**Kick-off: self-balancing personal transporter**

Wardens, site staff and commuters need a stand-on, two-wheeled machine for the last few kilometres, small enough for a lift or a car boot. We plan 20,000 a year, at a middle price.

**Use**
- One rider of up to 100 kg, at 15 km/h.
- Short ramps of 15 degrees, up and down.
- 1.4 hours of riding on the level, reckoned at 200 W.
- Outdoors, in rain and road spray.

**Size**
- Mass: 15.5 kg.
- With the handlebar upright, at most 470 mm wide and 450 mm long.
- Feet at most 240 mm above the ground, for an easy step down.
- At least 20 mm clear of level ground.

**Handling**
- Steering by hand, with no more than 15 N at the grip, and back to straight by itself.
- Hand height adjustable by at least 150 mm without tools, with 1.05 m above the ground inside the range.
- The grip must bear 150 N, pulled back or pressed down, at any height.
- The handlebar and the battery must each come off without tools.
- Switched off, the machine must stand by itself.

**Must fit**
- Our 72 V chargers, which give 84 V and 1.5 A.

**Making**
We build light electric vehicles from moulded and cast parts. Motors, bearings and cells are bought. The tooling budget covers only plastic moulds that open in a straight line; holes across that line can be drilled in jigs. Assembly has no time for fitting by hand, so parts must go together as they come.

---

## What the rider asks of two wheels

The pieces add up to about 17.4 kg, so with the rider the wheels carry 117.4 kg.

- **Speed:** 4.17 m/s on an 88 mm radius is 452 rpm.
- **Ramp:** 117.4 × 9.81 × sin 15° × 0.088 / 2 = 13.1 N m per wheel.
- **Energy:** 200 W × 1.4 h = 280 Wh.
- **Handlebar:** at full height the grip is 1,075 mm above the axle. A pull of 150 N there gives 149 N m at a steering pivot 80 mm above the axle.

## Wheels under the feet

| Question | Chosen | Rejected, and why |
|---|---|---|
| Place of the wheels | under the deck | Beside the feet: mat edge at 167 mm, 3 mm gap and 66 mm tyre make 472 mm across before any cover. The limit is 470. |
| Wheel size | 176 mm | 250 mm: each millimetre of radius raises the deck by two, so the feet stand at 291 mm. |
| Drive | direct, in the hub | Geared motors inboard: backlash at every reversal of torque, just where the machine balances, and they fill the room of the boards. |
| Battery | upright in a spine between the feet | Flat under the floor: 72 mm deep, it takes the place where the chassis cools the boards. |
| Steering | column leans sideways | Twisting bar: 15 N at 155 mm is 2.3 N m, too weak a centring for a bar the rider also holds on to. Leaning gives a lever of over 0.7 m. |

The middle of each mat is 112 mm from the machine's middle. That lies between the chassis's inner wall at 60 mm and its side at 128 mm, so a foot presses between supports.

## A motor inside a small tyre

Each wheel is an outrunner with a 110 mm stator, 36 mm long, rated at 13 N m with 35 N m peak. The ramp takes the full rated torque, so it must stay short; the peak leaves 22 N m per wheel for balancing. Only 22 mm of radius remains for the tyre, which is solid rubber.

The fixed axle is 42CrMo4. With the whole weight on one wheel, doubled for a kerb, the load is 2.3 kN at about 40 mm from the support. Where the clamping flat ends, the section modulus is 333 mm³, so the stress is about 275 MPa. Quenched and tempered, the steel yields at about 750 MPa. The axle's 8 mm bore carries three motor leads and the Hall lead. A steel plate with four M8 bolts presses on the flat and takes the torque.

## A column that is stiff one way and soft the other

The column turns on a fore-and-aft shaft in two 6004 bearings, 44 mm apart. The 149 N m gives 3.4 kN on each, against a static rating of about 5 kN.

Two springs pressing against each other would cancel at the middle and leave it slack. So each spring is caught under its own tappet, which just meets the rocker:

- A shoulder on each tappet sets its nut, since assembly has no time to set it by hand. Pivot height, rocker and tappet may each be off by 0.05 mm and the chassis's machined faces by 0.1 mm, together 0.25 mm. On 35 mm that leaves at most 0.4° loose each way, or 7 mm at the highest grip, and the controller takes it as straight.
- Past that play, 118 N × 35 mm = 4.1 N m must be overcome before the column moves on.
- At the full 15 degrees it takes 10.6 N m. With the bar right down, the lowest grip is 0.74 m above the pivot, so that is about 14 N, pushed square to the column.
- Rubber buffers end the travel, with metal ledges behind them.

The tubes are flat ovals, so they can't twist in each other. At full height, 150 N × 834 mm = 125 N m at the socket's mouth; the 45 × 29 × 2.2 mm tube has 2,230 mm³ there, hence 56 MPa. The upper tube bears 150 N × 415 mm = 62 N m at the collar's top, on 1,520 mm³, hence 41 MPa. 6061-T6 yields at about 240 MPa. The upper tube slides through 172 mm and keeps 146 mm guided at the top. A knob clamps it. At a friction of 0.15 on two faces, holding 150 N needs a push of 500 N, or about 0.8 N m on an M8 thread. A cam lever frees the whole column.

## 72 volts between the feet

Forty 18650 cells of 2.5 Ah, 20 in series and 2 in parallel, give 72 V × 5 Ah = 360 Wh. Cells of 2 Ah would give 288 Wh, only 8 more than the ride takes. They fill a grid of seven by six, less one pair whose place the plug takes. The pack slides out rearward past a latch. Its protection board is the main switch, so the blades are dead when it is off.

## Keeping rain off the boards

Main and balance boards hang in a bay under the chassis floor, closed by a lid on foam. The transistors' heat passes through 1 mm pads into cast bars. Board screws end in blind threads, so water can't follow them. Five grommets in the rim and one in a raised collar let the leads in. All are slit, so that a lead goes in with its plug on, and sealant closes them. No lead runs up the column.

On each board, plugs of one size share one pin-out, so a swap on one board can't put 84 V on a 5 V rail. The charger and button plugs have an idle middle pin.

## Making 20,000 a year

This volume pays for dies and moulds. Shells draw in one direction, and cross holes are drilled afterwards.

| Pieces | Material | Process and what it asks |
|---|---|---|
| Chassis, deck plates, drums, motor lids, steering arm and block | A380 | die cast with draft; only seats, holes and threads machined |
| Handlebar core | A356 | gravity die cast, grips moulded over it |
| Axles, steering shaft | 42CrMo4 | turned, milled, ground |
| Axle clamps | S355 | stamped flat |
| Rocker | sintered steel | pressed in two levels |
| Column tubes | 6061-T6 | extruded, drawn to size, sawn, drilled, anodised |
| Fascias, spine, trays, grilles | PC-ABS | moulded, 2 to 2.5 mm walls |
| Bumper, bottom cover, wheel liners | PP | moulded; they take the knocks |
| Battery case, bay lid | PC-ABS V0 | moulded, flame retardant |
| Knob, collar | PA6-GF30 | moulded |
| Tyres; mats | NR; EPDM | pressed and cured |

Bought: stators and magnet rings, bearings, seals, cells, plugs, sockets and screws.

## Building from the chassis outward

1. Centring springs and tappets go into the chassis.
2. Each drive is closed round its tyre and clamped from below.
3. Front and rear shells arrive with their lamps fitted.
4. Bulkhead, steering, spine, decks, trays and mats follow from above.
5. The bay is still open below. The leads from above get their grommet, the boards go in, and all leads are plugged into them; then come its lid and the bottom cover, whose loudspeaker joins by a plug in its lead.
6. Column and battery go in last.

For service, four screws and the loudspeaker's plug free the bottom cover, and eight more screws open the bay.

## Check against the brief

| Target | Verdict |
|---|---|
| 100 kg rider | axle's static strength met: 275 MPa against a yield of about 750; its fatigue at the end of the flat is to be worked out; deck to be tested |
| 15 km/h | **missed** on a run-down pack: the motors' rating of 452 rpm at 72 V just gives the speed, and at 60 V it falls to about 377 rpm, or 12.5 km/h; the motors must be wound for a higher speed, and transistors, plugs and leads must bear the higher current this takes; the reserve for balancing at that speed is to be worked out, then tested |
| 15° ramp, up | met for short climbs, within the 35 N m peak; 13.1 N m is just over the rating, so how long a climb may last is to be tested |
| 15° ramp, down | **missed**: with the deck level, the parking feet touch the ground at 15°; at 10° they clear it by about 8 mm; shorter feet under a higher tail must leave room at 15° to lean back and brake, by an angle to be worked out; it then parks at a steeper lean |
| 1.4 h at 200 W | to be tested: 360 Wh against 280 leaves 80 Wh for losses and for the charge that braking needs kept free |
| 15.5 kg | **missed**: about 17.4 kg, 12% over; motors and battery can't shrink, so will the buyer accept it? |
| 470 mm wide, 450 mm long | met: 426 and about 400 mm |
| Feet at 240 mm | met: 217 mm at the mats' front |
| 20 mm ground clearance | met: about 25 mm under the feet, 32 mm under the cover |
| Steering under 15 N, self-centring | self-centring met, to within 0.4°, by 4.1 N m of spring; force open: about 14 N at the lowest grip leaves less than 1 N for the springs' tolerance and friction, which are to be worked out; if they take more, the springs must be softer |
| Hand height | met: 172 mm, from 0.99 to 1.16 m |
| 150 N at the grip | to be tested: tubes and steering bearings pass by calculation; the other pieces on the way and the knob's hold are open |
| Handlebar and battery off without tools | met: lever and latch |
| Stands by itself | not shown yet: at 15° it leans back on two feet, which touch the ground about 85 mm behind the axle; that the centre of mass falls between, with the bar up or down, is to be worked out; the steeper lean on shorter feet is still to be checked against tipping backward, with the bar right up |
| Rain | to be tested |
| 72 V charger | met: 84 V, 1.5 A inlet fused at 3 A |
| Straight-opening plastic moulds | met: each piece draws in one direction, and holes across it are drilled |
| Assembly without fitting | **missed** in one place: the plugs of the motors and the button are too big for the axle's bore and the button's nut, so they go on only after their leads are threaded; may they still go on last? |
| Middle price | not costed |

There is no separate brake and no brake resistor. The motors brake into the battery, so charging must stop short of full to leave room for a descent. That costs run time, and comes out of the 80 Wh that the pack holds beyond the ride. Before losses, a 15° descent at 15 km/h returns 298 N × 4.17 m/s = 1.24 kW, or about 17 A at 72 V. Whether cells and protection board can take that must be settled by their ratings; if they can't, a brake resistor must be added.

## Feet, motors and faults that can throw the rider

The shorter feet under a higher tail, and the faster winding with the transistors, plugs and leads that it asks for, aren't in the model that follows. They hold up its release. So does a single fault in the pack or a drive, which would take balance and braking at once: a way to stop safely after it must still be designed.

design.py (build123d, millimetres) builds the pieces and their assembly, and ends with product, the parts list, where each made piece names the folder of its shop programs. Its other words: bodies: what moves as one, the first standing still; joins: how the copies of a body hold; joints: a tree, each at 0 in the pose drawn; after: joints that move first; holds_by: the pair that keeps a setting, or hand, or load; stops: copies that meet at the end of a range; followers: pushed along until they touch; rolls: how it runs on the floor; springs: their two ends; cables: drawn only; order: each copy with the way it comes from, and how far; show: about six seconds of the product at work; comes_out: pulls right out; along: threaded on before the wire is fixed; limbs: a latch, tab or flap that bends as part of its piece; carries: the load of its use; yearly: how many are made in a year; spec: the ratings, loads, sizes and flows of such a product; drives: what moves each axis; tools: tool points with their payload; balances: it walks, flies, swims or balances. Part 1 of 4:

FILE: design.py
"""Self-balancing personal transporter with two hub motors under the deck and a leaning, telescopic column.

The pieces of the body are sized from the middle of the axle with the column upright: x to the rider's left,
y to the rear, z up. The pieces of a wheel have z along the axle, measured from the middle plane.
"""

import math
from functools import cache

from build123d import *


PARK = 15  # switched off, it leans back on its two feet
TYRE_R = 88
WALL = 2.5  # of all shells
SEAM = 0.2  # each shell stops so far short of a joint line
FAR = 300  # beyond the body, for cuts that go right through
HANDS = (1, -1)  # left, right
PITCH = {3: 0.5, 4: 0.7, 5: 0.8, 6: 1, 8: 1.25}  # ISO coarse threads
CUT, KEEP, ASIDE = Mode.SUBTRACT, Mode.INTERSECT, Mode.PRIVATE

# Skin of the body. A row is a level: z, y on the middle line, foot of the ridge, crease, corner, x at the side seam.
SIDE_SEAM = 7
FRONT_ROWS = [
    (-60, -102, (6, -101.5), (30, -101), (197, -81), 203),
    (-7, -132, (6, -131.3), (30, -130), (203, -95), 207),
    (20, -134, (24, -128), (60, -126), (207, -94), 210),
    (55, -128, (37, -120), (100, -116), (210, -91), 213),
    (85, -117, (42, -109), (138, -102), (207, -84), 211),
    (105, -108, (44, -101), (158, -91), (196, -80), 201),
    (128, -97, (45, -91), (166, -79), (178, -75), 183),
]
REAR_ROWS = [
    (-60, 122, (30, 121), (90, 113), (195, 84), 203),
    (-7, 167, (30, 166), (56, 163), (197, 113), 207),
    (20, 171, (34, 169), (68, 165), (200, 114), 210),
    (55, 171, (42, 165), (118, 148), (203, 111), 213),
    (85, 170, (46, 158), (160, 125), (200, 108), 211),
    (105, 163, (46, 152), (162, 115), (189, 103), 201),
    (128, 154, (46, 143), (154, 105), (172, 96), 183),
]
FRONT_CORNER, REAR_CORNER = (30, 48), (14, 30)  # length of the rounding along the end and along the side
ARCH_R = 83
LINER_R, LINER_END, LINER_HALF, LINER_SCREW = 91, 212, 102, (42, 70)
DECK, DECK_SLOPE, TRAY_RIM = 120, 2.5, 4.5  # top of the trays over the axle; they fall to the rear
FRONT_APRON = (44, -76), (176, -78), (44, -101, 110)  # the line where a tray bends down, and its lowest corner
REAR_APRON = (60, 129), (179, 104), (49, 157, 93)
SPINE_FOOT = 100

# Front, as (x, z)
FENDER_TOP, FENDER_END, BUMPER_LOW = 85, 2, -42
FENDER_ARCH = (4, -8), 84  # (y, z) and radius
CHIN_LINE = [(0, -29), (56, -29), (69, -6), (81, -8)]
BLADE = [(169, 41), (173, 57), (72, 19)]
BROW = [(108, 56, 20), (140, 70, 60), (181, 80)]
LENS_LEG = [(184, 68, 10), (180, 42, 60), (158, -12)]
GRILLE_SILL = 105, -14, 40
FRONT_GRILLE = [(66, 8), (62, 18), (104, 63), (112, 80), (136, 80), (186, 85), (196, 58), (194, 44), (162, -19), (124, -20), (119, -28), (105, -28), (100, -20), (76, -11)]
FRONT_MESH = [(92, -8), (166, 35), (150, -9)]
FRONT_CUPS = [(84, 8, -108), (124, 73, -91), (189, 52, -76), (112, -21, -95)]  # x, z, and y of the screw boss's end
FRONT_LAMP = (140, 58), 21, -87  # middle, slant and y of the lamp board
BROW_FACET = [((35, -3), (33, -1), 0.1), ((52, 7.5), (49, 15), 0.7), ((72, 18), (65, 32), 1.1), ((91, 36.5), (81, 49), 1.1), ((109, 53), (100, 65), 1.1),
              ((141, 68), (137, 77), 1.1), ((182, 78), (180, 84), 1.1)]  # across the facet over a lamp: its valley, its upper edge, its depth
LENS_SINK, LENS_FIELD = (1.1, 0.3), [(76, 16), (109, 50, 15), (141, 63, 40), (175, 71, 3), (171, 52)]  # the border lies deeper than the field
ARM_SLOT = [(22, 57, 18), (27, SPINE_FOOT)]  # behind the nose shield

# Rear, as (x, z)
TAIL_EDGE = [(0, -24), (50, -24, 20), (85, -30, 20), (178, -31, 6), (190, -50, 3), (220, -50)]
TAIL_WINDOW = [(187, 87), (50, 5), (81, -17), (162, -15, 8), (171, -8, 8)]
TAIL_LENS = [(184, 81), (57, 5), (82, -14), (122, -14), (96, 3), (181, 60)]
REAR_GRILLE = [(190, 92), (176, 90), (118, 71), (104, 62), (102, 44), (46.5, 8), (46.5, 2.5), (78, -20), (170, -20), (180, -8)]
REAR_MESH = [(106, 3), (176, 51), (165, -8), (126, -8)]
REAR_CUPS = [(113, 60, 132), (68, 30, 148)]
REAR_LAMP = (145, 49), 31, 114
LAMP_HOLES = 36
MESH_PITCH, MESH_HOLE = 7.5, 4.6
BACKING = WALL + 0.1, WALL + 2.1  # a grille lies so deep under the skin
TAIL_SEAM = (54, 3.5, 4.5), 0.5  # half length, from and to z; depth
PORT_SLOT, BUTTON, PORT_Y = (-10, 36, 7, 15), (-29, 11), 168
PORT_WINDOWS, PORT_FLOOR, PORT_DEPTH = [(-9, 8), (18, 35)], 165, 14  # x of the charging and the USB socket, behind the rubber cover
PORT_WEB, TETHER, COVER_PULL = 3, (13, 11), 10
PORT_SCREWS, PORT_SEAT = [(-13.5, 11), (39.5, 11)], 160

TAIL = [(120, SPINE_FOOT + 9), (173.5, SPINE_FOOT + 9), (186, 77, 12), (175, 38, 30), (166, 12), (120, 12)]  # (y, z) round the battery
BAY_HALF, BAY_SILL = 36.5, 41  # the battery's opening

# Underside
BELLY = [(45, -44, 40), (95, -56, 20), (230, -56)]  # (x, z)
COVER_RIM, WELL_X, WELL_TOP = BUMPER_LOW + 0.6, 131, 34  # the cover ends at the lips of the shells, and so comes off by itself
COVER_SCREWS = [(105, -84, -39), (99, 89, -10)]  # x, y, and z of the top of the cover's boss
FOOT, FOOT_R = (99, 103), 5.5
SPEAKER, SPEAKER_LUGS, SPEAKER_SEAT = (0, -62), 25, 6

# Trays and mats
TRAY_WALL = [(-103, 104), (-103, 109), (-66, 145, 25), (108, 163, 18), (123, 147, 30), (157, 93, 3), (152, 86)]  # (y, z)
MAT = [(58, -71, 4), (164, -67, 10), (167, 98, 12), (60, 122, 5)]
MAT_T, MAT_RIBS, RIB_W, RIB_H = 2.5, (78, 103, 128, 153), 20, 3.5
MAT_RIM, MAT_SINK = 4, 2.5  # the mat lies on its rim, and a foot sinks its field into a bed in the tray
MAT_PEGS = [(63, -45), (63.5, 25), (64, 95), (90.5, -65), (140.5, -63), (161, 15), (90.5, 110), (140.5, 99)]  # barbed, they button it to the tray
PEG_STEM, PEG_HOLE, PEG_BARB = 4.2, 4.3, (5.1, 2.5)
PLUNGERS, BEAM_Z = [(95, -25), (95, 59)], 104
TRAY_SCREWS, TRAY_SEAT = [(x, y) for x in (80, 150) for y in (-44, 78)], 1.8

# Spine, as (y, z)
SPINE = [(-111.5, 80), (-90, 139, 20), (-89, 187, 8), (-20, 199, 400), (60, 205.5, 400), (121, 204, 18), (152, 162, 100), (184, 80)]
SPINE_HALF, SPINE_LEAN, SPINE_EDGE = 46, 5, 4.5
SPINE_FACET = (31.5, -89, 187), (37.5, -90, 139), (37.6, -44, 196)  # the flanks close in toward the column
CHEEK = [(-110, 115), (-31, 215), (-110, 215)]
PANEL_HALF, PANEL_END, PANEL_T = 31, 109, 3
HANDLE_PIVOT, HANDLE_BAR_T, HANDLE_LOW = (24, 193), 7, 177
HANDLE_LINE = [(14.5, 183.5, 9.5), (33, 183.5, 8), (39, 192, 8), (96, 191, 30), (124, HANDLE_LOW, 10), (170, HANDLE_LOW), (170, 220)]
SPINE_SCREWS, SPINE_SEAT = [(56, 2), (56, 68)], SPINE_FOOT + 4.7
DISPLAY_Y, DISPLAY_Z, DISPLAY_HOLES = 66, 190, 58

# Nose shield. A row: z, half width, y of the keel, y of the back, fullness.
SHIELD_ROWS = [(26, 3, -143, -135, 0), (34, 13, -144.5, -132, 0), (46, 21.5, -146, -128, 0), (66, 29, -147.5, -121, 0.1), (90, 33.5, -147.5, -113, 0.25),
               (115, 35.5, -145, -102, 0.35), (140, 35, -138.5, -89, 0.6), (165, 32, -131.5, -89, 0.95), (183, 29.6, -130.1, -89, 1), (192, 28.5, -130, -89, 1)]
SHIELD_BACK = [(-91.5, 189), (-91.5, 146, 20), (-111, 106, 80), (-121, 80, 80), (-128, 58, 80), (-139, 24)]
SHIELD_WALL, SHIELD_POSTS = 2.2, (112, 146)
TRIM, TRIM_T = [(0, 119), (40, 184), (40, 189.5), (26, 175.5), (0, 133)], 2.2

# Column. A section: width, depth, corner radius.
COLUMN_Y = -110
LOWER, UPPER = (45, 29, 11.5), (37, 21, 7.5)
LOWER_WALL, UPPER_WALL = 2.2, 2.8  # both tubes are drawn to size, within 0.1 a side
SOCKET_PLAY, SLIDING_PLAY, SEAT_PLAY = 0.15, 0.2, 0.12  # a side
SOCKET_Z, SOCKET_WALL, SOCKET_SLANT = (174, 241), 2.5, 19
LOWER_TOP, UPPER_Z = 642, (400, 767)
COLLAR_TOP, COLLAR_SLANT = 660, 28
COLLAR_SLEEVE, COLLAR_WAIST = 34, 634
BUSH_LENGTH, BUSH_Z = 26, (413, 499)  # their middles; the upper one is the stop, and leaves 146 of the tube guided
NUT_FLANGE, NUT_BARREL, NUT_NECK = (21.5, 1.4), (18, 5.2), (14, 10.2)  # diameter and height from the inside of the tube
SHOE_D, SHOE_T = 14.8, 4  # it spreads the bolt's push over the upper tube
KNOB_Z, KNOB_D, KNOB_SEAT, KNOB_PLATE = 620, 37, 5, (22, 38, 3)
GRIP_Z, GRIP_WALL = (411, 536), 3.5
STEM_SCREW_Z, STEM_THREAD_END = 742, 6
NECK_RING_T = 2.5

# Handlebar. Its loop lies in a plane that rises to the front: x across, s up that plane from the column.
LOOP_Z, LOOP_RISE, BAR_WALL = 913, 36, 2.6
# A row: outer edge (x, s), inner edge (x, s), height above and below the plane.
LOOP_ROWS = [
    ((0, -37), (0, 59), 32, 21), ((18, -36.5), (18, 56), 26, 19), ((36, -35), (32, 42), 17, 16), ((57, -34), (52, 12), 12, 12),
    ((86, -36), (84, -7), 11, 11), ((117, -37), (108, -8), 11, 11), ((142, -31), (120, -5), 11, 11), ((155, -12), (125, 5), 11, 11),
    ((152, 21), (124, 22), 11, 11), ((143, 55), (119, 47), 11, 11), ((127, 85), (108, 69), 12, 12), ((104, 107), (92, 85), 12, 12),
    ((77, 120), (74, 95), 13, 13), ((47, 127), (58, 100), 13, 13),
]
# The neck flares into the loop. A row: z on the column's axis, rise to the front, half width, y of front, widest place and back, fullness.
NECK_ROWS = [(769.5, 0, 18.8, -11, 0, 11, 0.97), (776, 0, 19, -11.15, 0, 11.15, 0.96), (794, 0, 19.6, -11.6, 0, 11.6, 0.92), (818, 2, 21, -12.3, 0, 12.3, 0.86), (840, 7, 23.3, -13.5, 0, 13.2, 0.8),
             (858, 15, 26.3, -16.2, 1, 14.6, 0.72), (875, 25, 31.5, -22, 3, 17, 0.6), (889, 33, 40, -30.5, 6, 20.5, 0.43), (899, 36, 52, -38.5, 11, 24, 0.27), (906, 36, 66, -44, 14, 26, 0.12)]
CORE_PATH = [(32, -6, 40), (74, -21, 40), (139, -21, 20), (139, 18, 60), (124, 70, 40), (88, 104.3, 30), (0, 118.3, 420)]
CORE_W, CORE_T, CORE_DRAFT = 13, 9, 0.6
CORE_RISE = CORE_T / 2 / math.cos(math.radians(LOOP_RISE))
CORE_HUB = [(25, 18, 8), (35, 2, 20), (80, -15.5), (80, -26.5), (24, -21, 40)]  # the frame is wider toward its screws
CORE_PEGS, RUBBER_X = [(52, -13), (76, -21)], 83  # the shells pinch the core here, and further out they close on its rubber
STEM, STEM_Z = (31, 15, 4.6), (690, 901)  # a solid extrusion, bonded 77 deep into the tube
CORE_SCREWS, CORE_SEAT, CORE_THREAD, STEM_POCKET = [(-8.5, 0), (8.5, 0)], 914, 14, (0.1, 4)  # the pocket: play and depth
TOP_GRIP_D, TOP_GRIP_R, TOP_GRIP_S, TOP_GRIP_HALF = 19.5, 420, 113, 66
SIDE_GRIP = [(84, 4), (96, -17, 12), (122, -22, 14), (140, -9, 8), (133, 44, 60), (118, 71, 6), (100, 62)]  # (x, s)
CORNER_PAD = [(92, -50), (97, -25, 3), (130, -26, 10), (147, -14, 4), (170, -10), (170, -50)]
KEY_S, KEY_D, KEY_UP = 34, 30, 20

# Wheel: stations along the axle.
TYRE_Z, TYRE_SHOULDER, TREADS = (134, 200), 75, 36
DRUM_R, DRUM_BORE, DRUM_Z, DRUM_WEB = 66, 61.03, (138, 198.5), 3.5
DRUM_RIB_R, LID_SCREW_R, LID_R, LID_T = 70, 65, 70.8, 3.5  # the tyre is shut in between the lid and a flange of the same size
AXLE_Z, AXLE_SEAT, AXLE_FLAT, AXLE_BORE = (84, 194.5), 8, 6.5, 8
WHEEL_BEARINGS, SEAL_Z = (139, 183), 131.5  # 6203, 17 x 40 x 12, and a 17 x 30 x 7 lip seal
BEARING_SEAT_R = 19.99  # N7 for the turning outer rings
JOURNAL_R, WASHER_GAP = 8.49, 0.6  # g6: the inner rings slide on, and a wave washer behind the outer one takes up the end play
STACK_Z, STATOR_R, STATOR_BORE, SLOTS, POLES = (151, 187), 55, 34, 27, 30
LEAD_SLOT_Z, LEAD_SLOT, FLAT_END, CARRIER_WEB_Z, CARRIER_BORE = 158, (13.5, 8.5), 127.5, 173, 19.96
KEY_W, KEY_FLOOR, KEY_TOP, WHEEL_KEY = 6, 6.5, 12.8, (174, 14)  # DIN 6885 on a shaft of 20; middle and length
LID_THREAD, STAR_THREAD = 11, 12
HALL_R, HALL_ARC, HALL_Z = (47, 57.5), 96, 143.8
HALL_STEP, HALL_PEG_R = 3 * 360 / SLOTS, 53.2  # three slots are 240 electrical degrees
LATCH_BODY, LATCH_R = (4, 1.5, 3.2), 54.05  # TO-92S, in the mouth of a slot
LEAD_NOTCH = 22  # the leads pass the carrier's flange here, under a tongue of the Hall board
CAP_R, CAP_RIM, CAP_Z = 72, 200.5, (204, 208)  # the wheel cover, at its rim and at the hub
PETAL, PETAL_BEVEL = [(15, 4), (38, 14.5), (63, 9)], 20  # radius, half width; the edges slope
PETAL_ANGLE = 112  # of the left wheel, from the rear toward the top
STAR_R, STAR_SCREW_R, CAP_PEG_R = 67, 28, 56
PEG_RING, PEG_WELL = (2.9, 1.8), (5.9, 2.3)  # an O-ring grips each peg of the cover

# Chassis and deck
FLOOR, FLOOR_T, FRAME_TOP, FRAME_WALL, CAST_DRAFT = 40, 3, 96, 4.2, 1
FRAME_HALF, FRAME_FRONT, FRAME_REAR, BAY_WALL = 128, -84, 132, 60.4
FRAME = [(46, -98, 6), (56, FRAME_FRONT, 6), (104, FRAME_FRONT, 10), (FRAME_HALF, -66, 10), (FRAME_HALF, 100, 10), (94, FRAME_REAR, 10)]
BAY_X, RIM_Z, RIM_W = 81, -6.3, 3  # the boards hang in a sealed bay under the floor; its rim is level with the axle pedestals
BAY, RIM_IN = [*FRAME[:2], (BAY_X, FRAME_FRONT, 6), (BAY_X, FRAME_REAR, 6)], (FLOOR - RIM_Z) * math.tan(math.radians(CAST_DRAFT))
PEDESTAL = BAY_X - FRAME_WALL, FRAME_HALF, -32, 32
LUG_R, LUG_OUT = 5, 5.5  # a lug for an M4 screw, and how far that stands off the wall
LOW_LUGS, SIDE_LUGS = [(61, FRAME_FRONT - LUG_OUT), (46, FRAME_REAR + LUG_OUT)], [(BAY_X + LUG_OUT, y) for y in (-41, 70)]
HIGH_LUGS, HIGH_SEAT = [(72, FRAME_FRONT - LUG_OUT), (72, FRAME_REAR + LUG_OUT)], 80
BUMPER_LEG, BUMPER_SEAT = (28, FRAME[0][1] - LUG_OUT), -33
TONGUE_T, GASKET_W, GASKET_T, BAY_LID_T = 2, 4.5, 3, 2  # the tongues of the fascias space the lid off the rim, so that it squeezes the foam by a third
GASKET_EDGES = [(side * GASKET_W - RIM_W) / 2 - RIM_IN for side in (1, -1)]
GROMMET_R, GROMMET_BORE, SIDE_GROMMET = 8, 6.5, -58
LEAD_WAY, LEAD_WAY_D, LEAD_COLLAR = (0, -33), 20, 44  # the leads from above enter by a grommet in a collar, which stands over any water
CLAMP_X, CLAMP_HALF, CLAMP_T, CLAMP_R, CLAMP_HOLE = (82, 126), 30, 8, 5, 9  # its bolts take 6.5 N m
CLAMP_BOLTS = [(x, y) for x in (95, 113) for y in (-17, 17)]
PLATE_X, PLATE_Y, PLATE_TOP, PLATE_T = (62, 181), (-66, 100), 110, 3
PLATE_MID = sum(PLATE_Y) / 2
PLATE_SCREWS = [(x, PLATE_MID + y) for x in (69, 120) for y in (-73, 73)]
FOOT_SCREWS = [(PLUNGERS[0][0], PLATE_MID + y) for y in (-22, 22)]
TOOLING_HOLES = [(108, -44), (100, 108)]  # they hold it on the mill, and drain the side tubs
FOOT_LEAD_HOLE = 86, 99, -66, -52

# Steering: stations along y
PIVOT_Z, STEER = 80, 15
HUB_Y, ARM_HALF, ARM_WEB, ARM_FLANGE = (-133, -104), 16.5, 4, 6.8
STEER_BEARINGS, MAGNET_SEAT = (-100, -56), (6.05, 1)  # bearings 6004, 20 x 42 x 12
HUB_SHANK, HUB_FLATS, SQUARE_PRESS, HUB_CORNER = 24, 20.5, 0.04, 4  # the arm is pressed on one square, the rocker on a second
BLOCK_BORES = 41.98, 42.02  # N7 for the front bearing, which slides through the H7 seat of the rear one
CIRCLIP_GROOVE = 44.5, 1.85  # DIN 472
BLOCK_Y, BLOCK_R, BLOCK_FOOT = (-103, -40), 25.4, (62, 68)
BLOCK_BOLTS, BLOCK_DOWELS, DOWEL_DEPTH = [(35, -88), (35, -54)], [(35, -71)], 9
PIN_BORE = 4.98  # reamed tight for a 5 m6 pin
ROCKER_Y, ROCKER_HALF, ROCKER_FLATS, SHAFT_END = (-39, -27), 57, 16.5, -18.5
ROCKER_HUB = 26, STEER_BEARINGS[1] + 12 - ROCKER_Y[0]  # it reaches the inner ring
SPACER, BEARING_GAP = (20.5, 25), STEER_BEARINGS[1] - STEER_BEARINGS[0] - 12
# Each spring is caught under a tappet. Its nut runs up to a shoulder, level with the guide's lower end, so that it just meets the upright rocker. Only one spring works at a time:
# past a play of at most 0.4 degrees, the column leaves the middle at 4.1 N m and takes 10.6 N m at full lean.
SPRING_X, SPRING_D, SPRING_WIRE, SPRING_COILS = 35, 20, 2.8, 5.75
SPRING_SEAT, SPRING_FITTED, SPRING_FREE = 36, 36.5, 42
TAPPET_HEAD, TAPPET_D, TAPPET_THREAD, NOSE_R = 2.5, 7.85, (33, 22), 6
TAPPET_TOP = SPRING_SEAT + SPRING_FITTED + TAPPET_HEAD
TAPPET_KEY, TAPPET_KEY_DEPTH = 2.55, 3  # an ISO 2936 key of 2.5 holds its tip while the nut is turned
GUIDE_BORE, GUIDE_Z = 8, (33, 62)
BUFFER, BUFFER_TOP, BUFFER_H = (52, -28.5), 63, 8
LEDGE_Y, BUFFER_GIVE = (-41, -34.5), 1.5  # when the buffer has given so far, the rocker lands on a ledge
BULKHEAD_Y, BULKHEAD_SCREWS, BULKHEAD_SEAT = (-7.6, -5.1), [(48, -13)], 48
SENSOR_Y, SENSOR_HOLES = -12.4, 30

# Column clamp, from the column's axis
LUG_X, LUG_END, LUG_LOW, CLAMP_Y, CLAMP_SCREW_Z = (2, 9), 32, 202, 25.5, (210, 239)
CAM_R, CAM_THROW, CAM_Z, BLADE_Z = 7, 0.8, (212.8, 236.2), (207, 248)
BARREL_D, BARREL_Z = 8, (204, 245)
CAM_X = -LUG_X[1] - CAM_R - CAM_THROW + 0.2

# Battery, as (y, z)
PACK_HALF, PACK_SPLIT, PACK_WALL, PACK_LOW, PACK_TOP, PACK_REAR = 36, -10, 1.8, 44, 172, 156
PACK = [(-5, PACK_LOW, 4), (139, PACK_LOW, 2.5), (139, 54, 2), (PACK_REAR, 54, 4), (PACK_REAR, 130, 6), (139, PACK_TOP, 5), (-5, PACK_TOP, 4)]
CELL_PITCH, FIRST_CELL, CELL_COLUMNS, CELL_ROWS = 19.4, (8.8, 59.5), 7, 6  # 18650 cells, 20 in series and 2 in parallel
CELL_END, CELL_RIM = 32.5, 31.3  # x of the ends, and of the can's rim round the plus button
HOLDER_X, HOLDER_PEGS = (27.3, 32.3), [(c, r) for c in (1.5, 4.5) for r in (1.5, 3.5)]
LINK_T, LINK_HALF, LINK_R, LINK_HOLE = 0.3, CELL_PITCH / 2 + 4, 3, 12
STRIP_W, STRIP_TAB = 14, 16
VENT = 148.5, 110
PLUG_Z, PLUG_SIZE, BLADES = 58, (30, 12), (-11.5, -6, -2, 2, 6, 11.5)
BMS_Y, BMS_Z = 140, 102
LATCH_END, LATCH_BARB = 183, (171.4, 38.8)

# Boards: length, width, holes
BOARD_T = 1.6
MAIN_BOARD, MAIN_Y = (150, 130, [(side * x, y) for side in HANDS for x, y in ((70, -60), (29, 0), (70, 60))]), 45
BALANCE_BOARD, BALANCE_Y = (88, 50, [(x, y) for x in (-20, 20) for y in (-20, 20)]), -67
BOARD_SEAT, COOLER_X, COOLER = 32, 50, (14, 104)
BOARD_BOSS, BOARD_THREAD, BOARD_CAP = 8, 7.5, 3  # the threads end blind under caps on the floor, so that no water follows the screws
FOOT_BOARD = 20, 104, [(0, y - PLATE_MID) for x, y in FOOT_SCREWS]
DISPLAY_BOARD = 38, 68, [(0, side * DISPLAY_HOLES / 2) for side in (-1, 1)]
LAMP_BOARD = 44, 14, [(side * LAMP_HOLES / 2, 0) for side in (-1, 1)]
SENSOR_BOARD = 50, 28, [(side * SENSOR_HOLES / 2, 0) for side in (-1, 1)]
BMS_BOARD = 67, 88, []

# Where the leads meet the boards, each on its own board; pairs are mirrored
MAIN_PLUGS = {"battery": (0, -57), "pack": (33, -58), "phases": (61.5, 0), "hall": (66, -48), "link": (-33, -58), "tail lamp": (34, 58), "usb": (-13, 58), "charge": (8, 58), "button": (20, 58)}
BALANCE_PLUGS = {"link": (-33, 20), "display": (-7.5, 20), "steering": (7.5, 20), "foot": (39, 6), "lamp": (39, -8), "speaker": (-8, -20)}
HALL_PLUG, FOOT_PLUG, DISPLAY_PLUG, LAMP_PLUG, SENSOR_PLUG = (0, -35), (0, 11), (11, -25), (0, -3), (-18, -10)
WIRE_HOLE, XT60_HOLE, XT60_PITCH, MR30_PITCH = 3, 4.5, 7.2, 3.5
BMS_PLUGS = {"B+": (26, 38), "B-": (26, -37), "P+": (26, -17), "P-": (-26, -37), "taps": (-6, 35), "signals": (-22, -22), "thermistor": (15, -18)}


# ---------------------------------------------------------------- sketches and features


def spot(axis, u, v, w):
    """The point (u, v) of a view along the axis, at station w. Views: x shows (y, z), y shows (x, z), z shows (x, y)."""
    return Vector(*{"x": (w, u, v), "y": (u, w, v), "z": (u, v, w)}[axis])


def tan(degrees):
    return math.tan(math.radians(degrees))


def polar(r, degrees, centre=(0, 0)):
    return centre[0] + r * math.cos(math.radians(degrees)), centre[1] + r * math.sin(math.radians(degrees))


def circle_of(r, count, first=0):
    return [polar(r, first + 360 * k / count) for k in range(count)]


def rect(u0, u1, v0, v1):
    return [(u0, v0), (u1, v0), (u1, v1), (u0, v1)]


def square(side, u=0, v=0):
    return rect(u - side / 2, u + side / 2, v - side / 2, v + side / 2)


def both(points):
    """The points and their mirror images."""
    return [*points, *((-p[0], *p[1:]) for p in reversed(points) if p[0])]


def spun(points, degrees, centre=(0, 0)):
    return [(*polar(p[1], degrees + 90, polar(p[0], degrees, centre)), *p[2:]) for p in points]


def grown(corners, grow, r=0):
    """The corners of a polygon that is grown all round: place, radius, and the ways in and out."""
    flat = [Vector(*c[:2]) for c in corners]
    hand = math.copysign(1, sum(a.cross(b).Z for a, b in zip(flat, flat[1:] + flat[:1])))
    for k, corner in enumerate(corners):
        come, go = (flat[k] - flat[k - 1]).normalized(), (flat[(k + 1) % len(flat)] - flat[k]).normalized()
        point, radius = flat[k] + (come + go).cross(Vector(0, 0, hand)) * (grow / (1 + come.dot(go))), corner[2] if len(corner) > 2 else r
        yield point, radius and max(radius + math.copysign(1, come.cross(go).Z * hand) * grow, 0.3), come, go


def sketch(axis, corners, at, r=0, grow=0):
    """A polygon with corners of radius r (or a corner's own third number), grown all round."""
    bends = []
    for point, radius, come, go in grown(corners, grow, r):
        turn = math.radians(come.get_angle(go))
        if radius:
            reach, crown = radius * math.tan(turn / 2), radius / math.cos(turn / 2) - radius
            bends.append([point - come * reach, point + (go - come).normalized() * crown, point + go * reach])
        else:
            bends.append([point])
    bends = [[spot(axis, p.X, p.Y, at) for p in bend] for bend in bends]
    edges = []
    for bend, after in zip(bends, bends[1:] + bends[:1]):
        edges += [Edge.make_three_point_arc(*bend)] if len(bend) > 1 else []
        edges += [Edge.make_line(bend[-1], after[0])] if (bend[-1] - after[0]).length > 1e-6 else []
    return Face(Wire(edges))


def pad(axis, outlines, start, end, draft=0, r=0, grow=0, mode=Mode.ADD):
    """Extrudes one polygon, or several, from start to end. It narrows on its way by the draft."""
    way = spot(axis, 0, 0, end - start).normalized()
    outlines = outlines if isinstance(outlines[0], list) else [outlines]
    faces = [sketch(axis, o if sketch(axis, o, start, r).normal_at().dot(way) > 0 else o[::-1], start, r, grow) for o in outlines]
    return extrude(faces, amount=abs(end - start), dir=way, taper=draft, mode=mode)


def pocket(*sizes, **more):
    return pad(*sizes, **more, mode=CUT)


def boss(axis, centres, d, start, end, draft=0, mode=Mode.ADD):
    """Round bosses, d across at start. They narrow toward end by the draft, or widen if it is negative."""
    way, length = spot(axis, 0, 0, end - start), abs(end - start)
    planes = [Plane(spot(axis, *c[:2], start), z_dir=way) for c in centres]
    rods = [Solid.make_cone(d / 2, d / 2 - length * tan(draft), length, p) if draft else Solid.make_cylinder(d / 2, length, p) for p in planes]
    return Part(rods) if mode is ASIDE else add(rods, mode=mode)


def bore(*sizes, **more):
    return boss(*sizes, **more, mode=CUT)


def tap(axis, centres, size, mouth, end):
    """Blind threads. The drill goes three pitches further."""
    bore(axis, centres, size, mouth, end)
    bore(axis, centres, round(size - PITCH[size], 1), end, end + math.copysign(3 * PITCH[size], end - mouth))


def turned(profile, r=0, mode=Mode.ADD):
    """Revolves a profile of (radius, z) about the z axis."""
    return revolve(sketch("y", profile, 0, r), Axis.Z, mode=mode)


def mirrored(piece):
    with BuildPart() as other:
        mirror(piece, about=Plane.YZ)
    return other.part


# ---------------------------------------------------------------- skin and shells


def plan_of(row):
    return [Vector(0, row[1]), *(Vector(*p) for p in row[2:5]), Vector(row[5], SIDE_SEAM)]


def level(rows, k, depth, corner):
    """The left half of one level of the skin, so deep under the paint."""
    here, under, over = rows[k], rows[max(k - 1, 0)], rows[min(k + 1, len(rows) - 1)]
    plan, way = plan_of(here), math.copysign(1, here[1])
    outward = [(b - a).normalized().cross(Vector(0, 0, -way)) for a, b in zip(plan, plan[1:])]
    points = []
    for i, point in enumerate(plan):
        a, b = outward[max(i - 1, 0)], outward[min(i, 3)]
        out = Vector(0, way) if i == 0 else Vector(1, 0) if i == 4 else (a + b) / (1 + a.dot(b))
        lean = (plan_of(over)[i] - plan_of(under)[i]).dot(out.normalized()) / (over[0] - under[0])
        points.append(point - out * (depth * math.hypot(1, lean)) + Vector(0, 0, here[0]))
    middle, ridge, crease, apex, seam = points
    start = apex + (crease - apex).normalized() * min(corner[0] - depth / 2, 0.6 * (crease - apex).length)
    end = apex + (seam - apex).normalized() * (corner[1] - depth / 2)
    centre = Vector(0, SIDE_SEAM, here[0])
    lines = [(end, seam), (seam, centre), (centre, middle), (middle, ridge), (ridge, crease), (crease, start)]
    return Wire([Edge.make_bezier(start, apex, end), *(Edge.make_line(*line) for line in lines)])


@cache
def skin(end, depth=0):
    """The left half of the body's "front" or "rear", lofted through its levels, with a crease at the chin."""
    rows, corner = (FRONT_ROWS, FRONT_CORNER) if end == "front" else (REAR_ROWS, REAR_CORNER)
    levels = [level(rows, k, depth, corner) for k in range(len(rows))]
    with BuildPart() as body:
        add(Solid.make_loft(levels[1:]))
        add(Solid.make_loft(levels[:2], ruled=True))
    return body.part


def deck_z(y):
    return DECK - y * tan(DECK_SLOPE)


def deck_plane(depth=0, apron=None):
    """The top of a tray, or of one of its aprons, lowered by depth."""
    a, b, c = [Vector(x, y, z[0] if z else deck_z(y)) for x, y, *z in apron or ((0, 0), (1, 0), (0, 1))]
    up = (b - a).cross(c - a).normalized()
    return Plane(a, z_dir=up if up.Z > 0 else -up).offset(-depth)


@cache
def roof(depth=0):
    """All that lies under the left tray's top, lowered by depth."""
    with BuildPart() as body:
        pad("z", rect(-1, 230, -150, 200), -80, 140)
        for apron in (None, FRONT_APRON, REAR_APRON):
            split(bisect_by=deck_plane(depth, apron), keep=Keep.BOTTOM)
    return body.part


def skin_y(end, x, z, depth=0):
    """Where the skin lies at (x, z)."""
    return max((p.Y for f in skin(end, depth).faces() for p, _ in f.find_intersection_points(Axis((x, 0, z), (0, 1, 0)))), key=abs)


def tongue(end, place, seat, way, rib=0):
    """A tongue from a shell's wall to a lug of the chassis. It lies on the seat and stands that way off it; a rib on the lug's side stops at the lug."""
    (x, y), out, root = place, math.copysign(1, place[1]), skin_y(end, place[0], seat)
    start, grow = root + 8 * out, (abs(root - y) + 8 - LUG_R) * tan(0.5)
    with BuildPart(mode=ASIDE) as plate:
        pad("y", rect(x - LUG_R, x + LUG_R, *sorted((seat, seat + way * TONGUE_T))), start, y - (LUG_OUT - 1) * out, 0.5, grow=grow)
        if rib:
            pad("y", rect(x - 0.6, x + 0.6, *sorted((seat + way, seat - way * rib))), start, y + (LUG_R + 0.3) * out, 0.5, grow=grow)
    return plate.part


def fascia_tongues(end):
    k = end == "rear"
    return [tongue(end, LOW_LUGS[k], RIM_Z, -1, 7), tongue(end, HIGH_LUGS[k], HIGH_SEAT, 1, 7)]


def tongue_holes(k):
    """In the front (0) or the rear (1) fascia: x, y, and z of the seat."""
    return both([(*LOW_LUGS[k], RIM_Z), (*HIGH_LUGS[k], HIGH_SEAT)])


def bumper_holes():
    x, y, z = COVER_SCREWS[0]
    return both([(*BUMPER_LEG, BUMPER_SEAT), (x, y, z + TONGUE_T)])


def drilled(moulding, holes):
    with BuildPart() as shell:
        add(moulding)
        for x, y, z in holes:
            bore("z", [(x, y)], 4.5, z - 3, z + 3)
    return shell.part


def screw_posts(end, posts, d, pilot, depth=WALL):
    """Takes posts (x, z, y of the end) out of the room behind a wall. They are cored for thread-forming screws."""
    for x, z, y in posts:
        root = skin_y(end, x, z, depth)
        bore("y", [(x, z)], d, y, root + math.copysign(12, root), -0.6)
        boss("y", [(x, z)], pilot, y, y + math.copysign(min(abs(root - y) - 0.5, 4.5 * pilot), root), 0.5)


@cache
def front_room():
    with BuildPart() as room:
        add(skin("front", WALL))
        screw_posts("front", FRONT_CUPS, 5.6, 2.4)
    return room.part


@cache
def brow_facet():
    """It sinks from the brow to the lamp's edge, and runs out to a point beside the nose."""
    sections = []
    for valley, edge, depth in BROW_FACET:
        valley, edge = Vector(*valley), Vector(*edge)
        across = (valley - edge).normalized()
        corners = ((edge - across * 2, -0.15 - 0.35 * max(0, edge.Y - 70)), (valley, depth), (valley + across * 2, -0.3), (valley, -7))  # higher up it runs out in the shoulder
        sections.append(Wire.make_polygon([(p.X, skin_y("front", p.X, p.Y) + deep, p.Y) for p, deep in corners]))
    return Solid.make_loft(sections)


@cache
def front_moulding():
    with BuildPart() as fascia:
        add(skin("front"))
        edge = [(-1, CHIN_LINE[0][1]), *CHIN_LINE[1:], *BLADE, *BROW, (182, FENDER_TOP), (230, FENDER_TOP), (230, 140), (-1, 140)]
        pad("y", edge, -FAR, SIDE_SEAM - SEAM, grow=-SEAM, mode=KEEP)
        add(roof(TRAY_RIM + SEAM), mode=KEEP)
        add([front_room() - fascia_tongues("front"), brow_facet()], mode=CUT)
        pocket("y", both([*ARM_SLOT, (SPINE_HALF + 0.3, SPINE_FOOT), (SPINE_HALF + 0.3, 140)]), -FAR, 0)
        mirror(about=Plane.YZ)
    return fascia.part


def make_front_fascia():
    return drilled(front_moulding(), tongue_holes(0))


@cache
def bumper_moulding():
    with BuildPart() as bumper:
        add(skin("front"))
        edge = [(-1, CHIN_LINE[0][1]), *CHIN_LINE[1:], GRILLE_SILL, *LENS_LEG[::-1], BROW[-1], (182, FENDER_TOP), (230, FENDER_TOP), (230, BUMPER_LOW), (-1, BUMPER_LOW)]
        pad("y", edge, -FAR, FENDER_END, grow=-SEAM, mode=KEEP)
        add(front_room() - [tongue("front", (x, y), z, -1) for x, y, z in bumper_holes() if x > 0], mode=CUT)
        bore("x", [FENDER_ARCH[0]], 2 * FENDER_ARCH[1], WELL_X, FAR)
        split(bisect_by=Plane((0, -95, FENDER_TOP - SEAM), z_dir=(0, tan(0.55), 1)), keep=Keep.BOTTOM)  # draft
        mirror(about=Plane.YZ)
    return bumper.part


def make_bumper():
    return drilled(bumper_moulding(), bumper_holes())


@cache
def tail(depth=0):
    """The left half of the frame round the battery's end, which runs on from the spine."""
    with BuildPart() as block:
        pad("x", TAIL, 0, 60, grow=-depth)
        pad("z", [(-1, 148 - depth), (SPINE_HALF - depth, 148 - depth), (SPINE_HALF - 3 - depth, 190), (-1, 190)], 0, SPINE_FOOT - SEAM + depth, mode=KEEP)
    return block.part


@cache
def rear_body():
    with BuildPart() as body:
        add(skin("rear"))
        add(roof(TRAY_RIM + SEAM), mode=KEEP)
        add(tail())
    return body.part


def tail_recesses():
    """The seam across the tail, the mouth of the ports and the seat of the button."""
    (half, low, high), depth = TAIL_SEAM
    with BuildPart() as seam:
        pad("y", rect(0, half, low, high), 150, 180)
        add(skin("rear", depth), mode=CUT)
        mirror(about=Plane.YZ)
    return [seam.part, pad("y", rect(*PORT_SLOT), PORT_FLOOR, PORT_Y + 6, -0.6, r=3, mode=ASIDE), boss("y", [BUTTON], 10.6, PORT_Y, PORT_Y + 10, -3, mode=ASIDE)]


def port_window(k, grow=0):
    return [(*p, 2.6 + grow) for p in rect(PORT_WINDOWS[k][0] - grow, PORT_WINDOWS[k][1] + grow, PORT_SLOT[2] + 0.4 - grow, PORT_SLOT[3] - 0.4 + grow)]


@cache
def rear_moulding():
    with BuildPart() as room:
        add([skin("rear", WALL), tail(WALL)])
        add(fascia_tongues("rear"), mode=CUT)
        screw_posts("rear", REAR_CUPS, 5.6, 2.4)
    with BuildPart() as fascia:
        add(rear_body())
        pad("y", [(-1, TAIL_EDGE[0][1]), *TAIL_EDGE[1:], (220, 140), (-1, 140)], SIDE_SEAM + SEAM, FAR, mode=KEEP)
        add(room.part, mode=CUT)
        bore("x", [(0, 0)], 2 * ARCH_R, WELL_X, FAR)
        pocket("y", [TAIL_WINDOW, rect(-BAY_HALF, BAY_HALF, BAY_SILL, 140)], 90, FAR)
        mirror(about=Plane.YZ)
        with BuildPart():  # a collar for the sockets
            pad("y", rect(*PORT_SLOT), PORT_FLOOR - PORT_WEB, PORT_Y + 3, -1, r=3, grow=1.6)
            pad("z", both([(50, 150), (50, PORT_Y - 3), (30, PORT_Y + 0.3), (0, PORT_Y + 1.6)]), 0, 20, mode=KEEP)
        for x, z in PORT_SCREWS:
            boss("y", [(x, z)], 5, skin_y("rear", abs(x), z, WALL - 0.6), PORT_SEAT, 0.6)
            bore("y", [(x, z)], 1.8, PORT_SEAT, PORT_SEAT + 5.6, 0.5)
        pocket("y", [port_window(k) for k in (0, 1)], PORT_FLOOR - PORT_WEB, PORT_FLOOR)
        bore("y", [TETHER], 2.3, PORT_FLOOR - PORT_WEB, PORT_FLOOR)
        pad("y", rect(PACK_SPLIT - 2, 2 - PACK_SPLIT, BAY_SILL - 3, BAY_SILL), LATCH_BARB[0] + 3, LATCH_BARB[0] + 0.1)  # the battery's latch catches here
        boss("y", [BUTTON], 16, PORT_Y - 0.8, PORT_Y - 3, 5)
        add(tail_recesses(), mode=CUT)
        bore("y", [BUTTON], 8.2, 150, FAR)
    return fascia.part


def make_rear_fascia():
    return drilled(rear_moulding(), tongue_holes(1))


def make_port_cover():
    """It is pressed into the mouth of the ports, and hangs by its tether when pulled out."""
    barb = PORT_FLOOR - PORT_WEB - COVER_PULL
    with BuildPart() as cover:
        pad("y", rect(*PORT_SLOT), PORT_FLOOR, PORT_Y, r=3, grow=0.2)
        boss("y", [TETHER], 2, PORT_FLOOR, barb)
        boss("y", [TETHER], 2.9, barb, barb - 3, 15)
    return cover.part


def mesh_holes(field):
    """Staggered holes that fill a polygon."""
    inside = sketch("z", field, 0)
    grid = [((i + j % 2 / 2) * MESH_PITCH, j * MESH_PITCH * math.sqrt(3) / 2 - 7) for i in range(10, 26) for j in range(11)]
    return [p for p in grid if inside.is_inside((*p, 0))]


def lamp_screws(lamp):
    return [(*polar(side * LAMP_HOLES / 2, lamp[1], lamp[0]), lamp[2]) for side in (-1, 1)]


def cup_mouths(cups):
    """The hollows of a grille's cups, which the shell's screw posts enter."""
    for x, z, y in cups:
        bore("y", [(x, z)], 6, y, y + math.copysign(35, y), -0.8)


def grille(end, outline, field, light, cups, lamp):
    """The black back of a lamp: mesh, a window for the LEDs, cups for its screws and posts for the lamp board."""
    way = -1 if end == "front" else 1
    with BuildPart() as room:
        add(skin(end, BACKING[1]))
        for x, z, y in cups:
            bore("y", [(x, z)], 9, y - 2 * way, y + 35 * way, -0.8)
        screw_posts(end, lamp_screws(lamp), 5, 1.8, BACKING[1])
    with BuildPart() as back:
        add(skin(end, BACKING[0]))
        pad("y", outline, 60 * way, FAR * way, r=3, mode=KEEP)
        add(room.part, mode=CUT)
        cup_mouths(cups)
        bore("y", cups, 3.2, 60 * way, FAR * way)
        bore("y", mesh_holes(field), MESH_HOLE, 60 * way, FAR * way)
        pocket("y", light, 60 * way, FAR * way, r=2)
    return back.part


@cache
def make_left_front_grille():
    return grille("front", FRONT_GRILLE, FRONT_MESH, lamp_window(FRONT_LAMP), FRONT_CUPS, FRONT_LAMP)


@cache
def make_left_rear_grille():
    return grille("rear", REAR_GRILLE, REAR_MESH, lamp_window(REAR_LAMP), REAR_CUPS, REAR_LAMP)


def lamp_window(lamp):
    return spun(rect(-13, 13, -4, 4), lamp[1], lamp[0])


@cache
def make_left_front_lens():
    with BuildPart() as lens:
        add(skin("front", LENS_SINK[1]))
        pad("y", LENS_FIELD, -FAR, -60, mode=KEEP)
        add(skin("front", LENS_SINK[0]))
        pad("y", [(*BLADE[2], 0.6), *BROW, *LENS_LEG, (152, -12), *BLADE[:2]], -FAR, -60, grow=-SEAM, mode=KEEP)
        add(skin("front", WALL), mode=CUT)
    return lens.part


@cache
def make_left_tail_lens():
    with BuildPart() as lens:
        add(skin("rear"))
        pad("y", TAIL_LENS, 168, 100, 0.6, r=1.2, mode=KEEP)
        add(skin("rear", WALL), mode=CUT)
    return lens.part


def make_right_front_grille():
    return mirrored(make_left_front_grille())


def make_right_rear_grille():
    return mirrored(make_left_rear_grille())


def make_right_front_lens():
    return mirrored(make_left_front_lens())


def make_right_tail_lens():
    return mirrored(make_left_tail_lens())


@cache
def belly(depth=0):
    """The left half of the underside, which tucks in behind the bumper and the rear fascia."""
    with BuildPart() as body:
        add([skin("front", WALL + 0.5 + depth), skin("rear", WALL + 0.5 + depth)])
        pad("y", both([*BELLY, (230, 10)]), -FAR, FAR, grow=-depth, mode=KEEP)
    return body.part


def cover_wells():
    for x, y, top in COVER_SCREWS:
        bore("z", [(x, y)], 9, top - WALL, -70, -1)


def speaker_slots():
    pocket("z", [rect(SPEAKER[0] + x - 1, SPEAKER[0] + x + 1, SPEAKER[1] - 12, SPEAKER[1] + 12) for x in range(-12, 13, 6)], -60, -30, r=0.9)


def make_bottom_cover():
    with BuildPart() as room:
        add(belly(WALL))
        for x, y, top in COVER_SCREWS:
            bore("z", [(x, y)], 13.5, top, -70, -1)
    with BuildPart() as cover:
        add(belly())
        with BuildPart(mode=CUT):
            pad("y", rect(-1, 220, COVER_RIM, 20), -FAR, 0)
            pad("y", [(-1, TAIL_EDGE[0][1]), *TAIL_EDGE[1:], (220, 20), (-1, 20)], 0, FAR)
            for x, y, top in COVER_SCREWS:
                bore("z", [(x, y)], 13.52, top, -70, -1)
        add(room.part, mode=CUT)
        bore("x", [(0, 0)], 2 * TYRE_R + 10, WELL_X, FAR)
        pocket("x", rect(-FAR, 0, -70, 0), WELL_X, FAR)
        with BuildPart():  # the wall of the wheel well
            pad("y", [(WELL_X - 3, -55), (WELL_X, -55), (WELL_X - 0.8, WELL_TOP), (WELL_X - 2.2, WELL_TOP)], -78, 98)
            pocket("x", [(-22, 40), (-20, -20, 19), (20, -20, 19), (22, 40)], 0, FAR)
            pad("x", [(-78, -55), (98, -55), (96, WELL_TOP), (-74, WELL_TOP)], 0, FAR, mode=KEEP)
        cover_wells()
        bore("z", COVER_SCREWS, 4.5, -45, 0)
        bore("z", [FOOT], 4, -70, -40)
        mirror(about=Plane.YZ)
        boss("z", [SPEAKER], 44, BELLY[0][1] + 1, BELLY[0][1] + 7, 1)
        floor, lugs = BELLY[0][1] + WALL, both([(SPEAKER_LUGS, SPEAKER[1])])
        boss("z", lugs, 5.6, floor - 1, floor + SPEAKER_SEAT, 1)
        bore("z", lugs, 1.8, floor + SPEAKER_SEAT, floor, 0.5)
        bore("z", [SPEAKER], 40.3, floor, floor + SPEAKER_SEAT, -1)
        speaker_slots()
    return cover.part

def liner_outside():
    root, flare = FRAME_HALF + 0.2, (LINER_END - FRAME_HALF) * tan(0.7)
    with BuildPart() as drum:
        turned([(0, root), (LINER_R + 2, root), (LINER_R + 2 + flare, LINER_END), (0, LINER_END)])
        pocket("z", [(0, 0), polar(130, 90 - 62), (130, -130), (-130, -130), polar(130, 90 + 62)], root, WELL_X + 0.6)
    return drum.part


@cache
def make_left_wheel_liner():
    root, flare = FRAME_HALF + 0.2, (LINER_END - FRAME_HALF) * tan(0.7)
    with BuildPart() as liner:
        add(liner_outside())
        turned([(0, root), (LINER_R - 16, root), (LINER_R - 16, root + 2), (LINER_R, root + 2, 1), (LINER_R + flare, LINER_END), (0, LINER_END)], mode=CUT)
        low = LINER_R * math.cos(math.radians(LINER_HALF))
        pocket("x", [(low, WELL_X), (low + 1, LINER_END), (-FAR, LINER_END), (-FAR, WELL_X)], -FAR, FAR)
        with BuildPart(mode=CUT):  # it clears the front lamp, and one of its screws
            pad("y", [(-FAR, WELL_X), (-60, WELL_X), (-58, LINER_END), (-FAR, LINER_END)], -FAR, FAR)
            add(Plane.YZ.location.inverse() * skin("front", BACKING[1] + 0.4), mode=CUT)
        x, z, _ = FRONT_CUPS[2]
        pocket("x", [(z - 6, x - 6, 5), (z + 6, x - 6, 5), (z + 7, LINER_END), (z - 7, LINER_END)], -FAR, 0)
        add(Plane.YZ.location.inverse() * (skin("front", WALL + 0.4) + skin("rear", WALL + 0.4)), mode=KEEP)  # its edge backs the shells
        boss("z", both([LINER_SCREW]), 9, root, FRAME_HALF - (LINER_SCREW[1] - FLOOR - 4) * tan(CAST_DRAFT))
        bore("z", both([LINER_SCREW]), 3.2, root - 1, root + 3)
    return liner.part


def make_right_wheel_liner():
    return mirrored(make_left_wheel_liner())


# ---------------------------------------------------------------- trays and mats


def spine_x(z):
    return SPINE_HALF - (z - SPINE_FOOT) * tan(SPINE_LEAN)


def spine_sides(out=0):
    """The spine seen from the front, wider by out on each side."""
    return both([(spine_x(z) + out, z) for z in (70, 230)])


@cache
def tray_body():
    with BuildPart() as body:
        add([skin("front"), skin("rear")])
        add(roof(), mode=KEEP)
    return body.part


ON_DECK = Pos(0, 0, DECK) * Rot(-DECK_SLOPE, 0, 0)


def peg_holes():
    return [tuple((ON_DECK * Pos(x, y, -WALL / 2)).position)[:2] for x, y in MAT_PEGS]


def mat_bed(wall=0):
    with BuildPart(mode=ASIDE) as bed:
        pad("z", [corner[:2] for corner in MAT], 0.5, -MAT_SINK - wall, 20, r=14, grow=1.05 * wall - MAT_RIM)
        if not wall:  # each peg has a land
            bore("z", MAT_PEGS, 10, 0.5, -MAT_SINK, -20)
    return ON_DECK * bed.part


def tray_wells():
    add(mat_bed(), mode=CUT)
    bore("z", TRAY_SCREWS, 9, PLATE_TOP + TRAY_SEAT, 140, -1)


@cache
def make_left_tray():
    with BuildPart() as room:
        add([skin("front", WALL), skin("rear", WALL)])
        add(mat_bed(WALL), mode=CUT)
        boss("z", peg_holes(), 6.6, 105, 125, 1)
        add(roof(WALL), mode=KEEP)
        pocket("z", [rect(x - 0.7, x + 0.7, PLATE_Y[0] + 8, PLATE_Y[1] - 6) for x in (70, 111, 125, 139, 150, 176)], PLATE_TOP, 126, -0.5)  # ribs
        bore("z", TRAY_SCREWS, 13, PLATE_TOP, 126, -1)
    with BuildPart() as tray:
        add(tray_body())
        add(room.part, mode=CUT)
        with BuildPart(mode=CUT):
            add(roof(TRAY_RIM))
            add(mat_bed(WALL), mode=CUT)
            pocket("z", [(60, PLATE_Y[0]), (178, PLATE_Y[0]), (178, 84), (168, PLATE_Y[1]), (60, PLATE_Y[1])], PLATE_TOP, 126)
        with BuildPart():  # the wall that guards the spine, with its cove
            pad("x", TRAY_WALL, 30, 70)
            pad("y", both([(spine_x(70) + 0.3 + WALL, 70), (spine_x(230) + 0.3 + WALL, 230)]), -FAR, FAR, mode=KEEP)
            add(roof(WALL / 2), mode=CUT)
        pocket("y", spine_sides(0.3), -FAR, FAR)
        tray_wells()
        bore("z", TRAY_SCREWS, 4.5, 100, 130)
        bore("z", PLUNGERS, 24, 100, 130)
        bore("z", peg_holes(), PEG_HOLE, 100, 130)
    return tray.part


def make_right_tray():
    return mirrored(make_left_tray())


@cache
def make_left_mat():
    with BuildPart() as ribs:
        for x in MAT_RIBS:
            ends = [a[1] + (b[1] - a[1]) * (x - a[0]) / (b[0] - a[0]) for a, b in ((MAT[0], MAT[1]), (MAT[3], MAT[2]))]
            pad("z", rect(x - RIB_W / 2, x + RIB_W / 2, ends[0] + 3, ends[1] - 5), MAT_T, MAT_T + RIB_H, 30, r=5)
    with BuildPart() as mat:
        pad("z", MAT, 0, MAT_T, 5)
        add(ribs.part)
        with BuildPart():  # two thin sleeves stand on the deck plate, hold the field up and keep dirt from the sensors
            boss("z", PLUNGERS, 20, 0, -14, 1)
            bore("z", PLUNGERS, 17.2, 0, -14, -1)
            split(bisect_by=Plane(ON_DECK.inverse() * Pos(0, 0, PLATE_TOP)))
        for x, y in PLUNGERS:  # half way down, their blades break the light beams
            tip = BEAM_Z + MAT_SINK / 2 - deck_z(y)
            boss("z", [(x, y)], 7, 0, tip + 5, 2)
            pad("z", rect(x - 2, x + 2, y - 0.9, y + 0.9), tip + 5, tip, 1)
        boss("z", MAT_PEGS, PEG_STEM, 0, -WALL)
        boss("z", MAT_PEGS, PEG_BARB[0], -WALL, -WALL - PEG_BARB[1], 20)
    return mat.part


def make_right_mat():
    return mirrored(make_left_mat())


@cache
def make_left_mat_trim():
    with BuildPart() as trim:
        pad("z", MAT, 0, MAT_T, 10, grow=3.2)
        pocket("z", MAT, 0, MAT_T, grow=0.2)
        pocket("z", [(40, -90), (142, -90), (142, 0), (72, 0), (72, 140), (40, 140)], 0, MAT_T)
    return trim.part


def make_right_mat_trim():
    return mirrored(make_left_mat_trim())


# ---------------------------------------------------------------- spine


@cache
def spine(depth=0):
    with BuildPart() as body:
        pad("x", SPINE, -60, 60, grow=-depth)
        pad("y", spine_sides(-depth), -FAR, FAR, mode=KEEP)
        if depth < SPINE_EDGE:
            flanks = [f for f in body.faces() if abs(f.normal_at().X) > 0.9]
            fillet([e for f in flanks for e in f.edges() if e.center().Z > SPINE_FOOT - 5], SPINE_EDGE - depth)
        for hand in (1, -1):
            a, b, c = (Vector(hand * x, y, z) for x, y, z in SPINE_FACET)
            split(bisect_by=Plane(a, z_dir=(b - a).cross(c - a) * hand).offset(-depth), keep=Keep.BOTTOM)
    return body.part


def arm_room(grow):
    """The rebates in which the carrying handle's arms lie."""
    with BuildPart() as rebates:
        pad("x", [(HANDLE_LINE[0][0] - 0.5, 220), *HANDLE_LINE], -60, 60, grow=grow)
        pocket("y", both([(PANEL_HALF + 1.2 - grow, 170), (PANEL_HALF - 0.6 - grow, 225)]), -FAR, FAR)
    return rebates.part


def inlays(grow, floor, bar_floor):
    """The beds of the cheek, the display panel and the handle's bar."""
    with BuildPart() as beds:
        pad("x", CHEEK, -60, 60, grow=grow)
        add(spine(floor), mode=CUT)
    with BuildPart() as top:
        pad("z", rect(-PANEL_HALF, PANEL_HALF, -60, PANEL_END + 5), 230, 180, 1, grow=grow * (1 if grow < WALL else 4) + 0.5)
        pocket("x", SPINE, -60, 60, grow=-floor)
    with BuildPart() as bar:
        pad("x", [(PANEL_END - 1, 220), (PANEL_END + 2, HANDLE_LOW), (170, HANDLE_LOW), (170, 220)], -60, 60, grow=grow)
        add(spine(bar_floor), mode=CUT)
    return [beds.part, top.part, bar.part]


@cache
def spine_outside():
    with BuildPart() as body:
        add(spine())
        split(bisect_by=Plane.XY.offset(SPINE_FOOT + SEAM))
        for cut in (*inlays(SEAM, PANEL_T + 0.1, HANDLE_BAR_T + 0.4), arm_room(0.5)):
            add(cut, mode=CUT)
        for x, y in both(SPINE_SCREWS):  # feet
            pad("z", rect(*sorted((math.copysign(SPINE_HALF - 2, x), x + math.copysign(5, x))), y - 8, y + 8), SPINE_FOOT + SEAM, SPINE_SEAT, 2, r=1)
    return body.part


@cache
def spine_moulding():
    with BuildPart() as room:
        add(spine(WALL))
        for cut in (*inlays(SEAM + WALL, PANEL_T + 0.1 + WALL, HANDLE_BAR_T + 0.4 + WALL), arm_room(0.5 + WALL)):
            add(cut, mode=CUT)
        pocket("z", [rect(x - 0.6, x + 0.6, 0, 100) for x in (-22, 22)], PACK_TOP + 0.3, 210, -0.5)  # ribs over the battery
        bore("z", display_screws(), 5.6, DISPLAY_Z, 210, -0.6)
        boss("z", display_screws(), 2.4, DISPLAY_Z, DISPLAY_Z + 8.5, 0.5)
    with BuildPart() as cover:
        add(spine_outside())
        add(room.part, mode=CUT)
        boss("z", both(SPINE_SCREWS), 9.5, SPINE_FOOT + SEAM, FRAME_TOP, 1)
        bore("z", both(SPINE_SCREWS), 4.5, FRAME_TOP, SPINE_SEAT)
        pocket("y", both([(BAY_HALF + 1, 90), (BAY_HALF, HANDLE_LOW - 1.5)]), 120, FAR)
        pocket("y", both([(28, 90), (26, 113, 8)]), -FAR, -80)
        pocket("z", rect(-13, 13, DISPLAY_Y - 22, DISPLAY_Y + 22), 185, 210, r=3)
    return cover.part


def make_spine_cover():
    with BuildPart() as cover:
        add(spine_moulding())
        bore("x", [HANDLE_PIVOT], 5.2, -60, 60)
    return cover.part


def display_screws():
    return [(0, DISPLAY_Y + side * DISPLAY_HOLES / 2) for side in (-1, 1)]


def make_nose_cheek():
    with BuildPart() as cheek:
        add(spine())
        pad("x", CHEEK, -60, 60, mode=KEEP)
        add(spine(PANEL_T), mode=CUT)
    return cheek.part


def make_display_panel():
    with BuildPart() as panel:
        add(spine())
        pad("z", rect(-PANEL_HALF + 0.7, PANEL_HALF - 0.7, -60, PANEL_END), 180, 230, mode=KEEP)
        pocket("x", CHEEK, -60, 60, grow=SEAM)
        add(spine(PANEL_T), mode=CUT)
    return panel.part


def handle_pad_zone(grow=0, mode=KEEP):
    pad("z", rect(-PANEL_HALF, PANEL_HALF, PANEL_END, 170), HANDLE_LOW + 3 - grow, 220, grow=grow, mode=mode)


def pad_recess():
    with BuildPart() as recess:
        handle_pad_zone(0.3, Mode.ADD)
        add(spine(2.1), mode=CUT)
    return recess.part


@cache
def handle_outside():
    with BuildPart() as body:
        add(spine())
        pad("x", [(40, 220), (30, HANDLE_PIVOT[1] + 9.5), (HANDLE_LINE[0][0], HANDLE_PIVOT[1] + 9.5, 9.4), *HANDLE_LINE], -60, 60, mode=KEEP)
        add(pad_recess(), mode=CUT)
    return body.part


@cache
def handle_casting():
    with BuildPart() as between:
        pad("y", both([(PANEL_HALF + 2.4, 170), (PANEL_HALF - 0.3, 220)]), -FAR, FAR)
        with BuildPart(mode=CUT):
            pad("x", [(PANEL_END + 0.5, 220), (PANEL_END + 3.5, 170), (175, 170), (175, 220)], -60, 60)
            add(spine(HANDLE_BAR_T), mode=CUT)
    with BuildPart() as handle:
        add(handle_outside())
        add(between.part, mode=CUT)
    return handle.part


def make_carrying_handle():
    with BuildPart() as handle:
        add(handle_casting())
        bore("x", [HANDLE_PIVOT], PIN_BORE, -60, 60)
    return handle.part
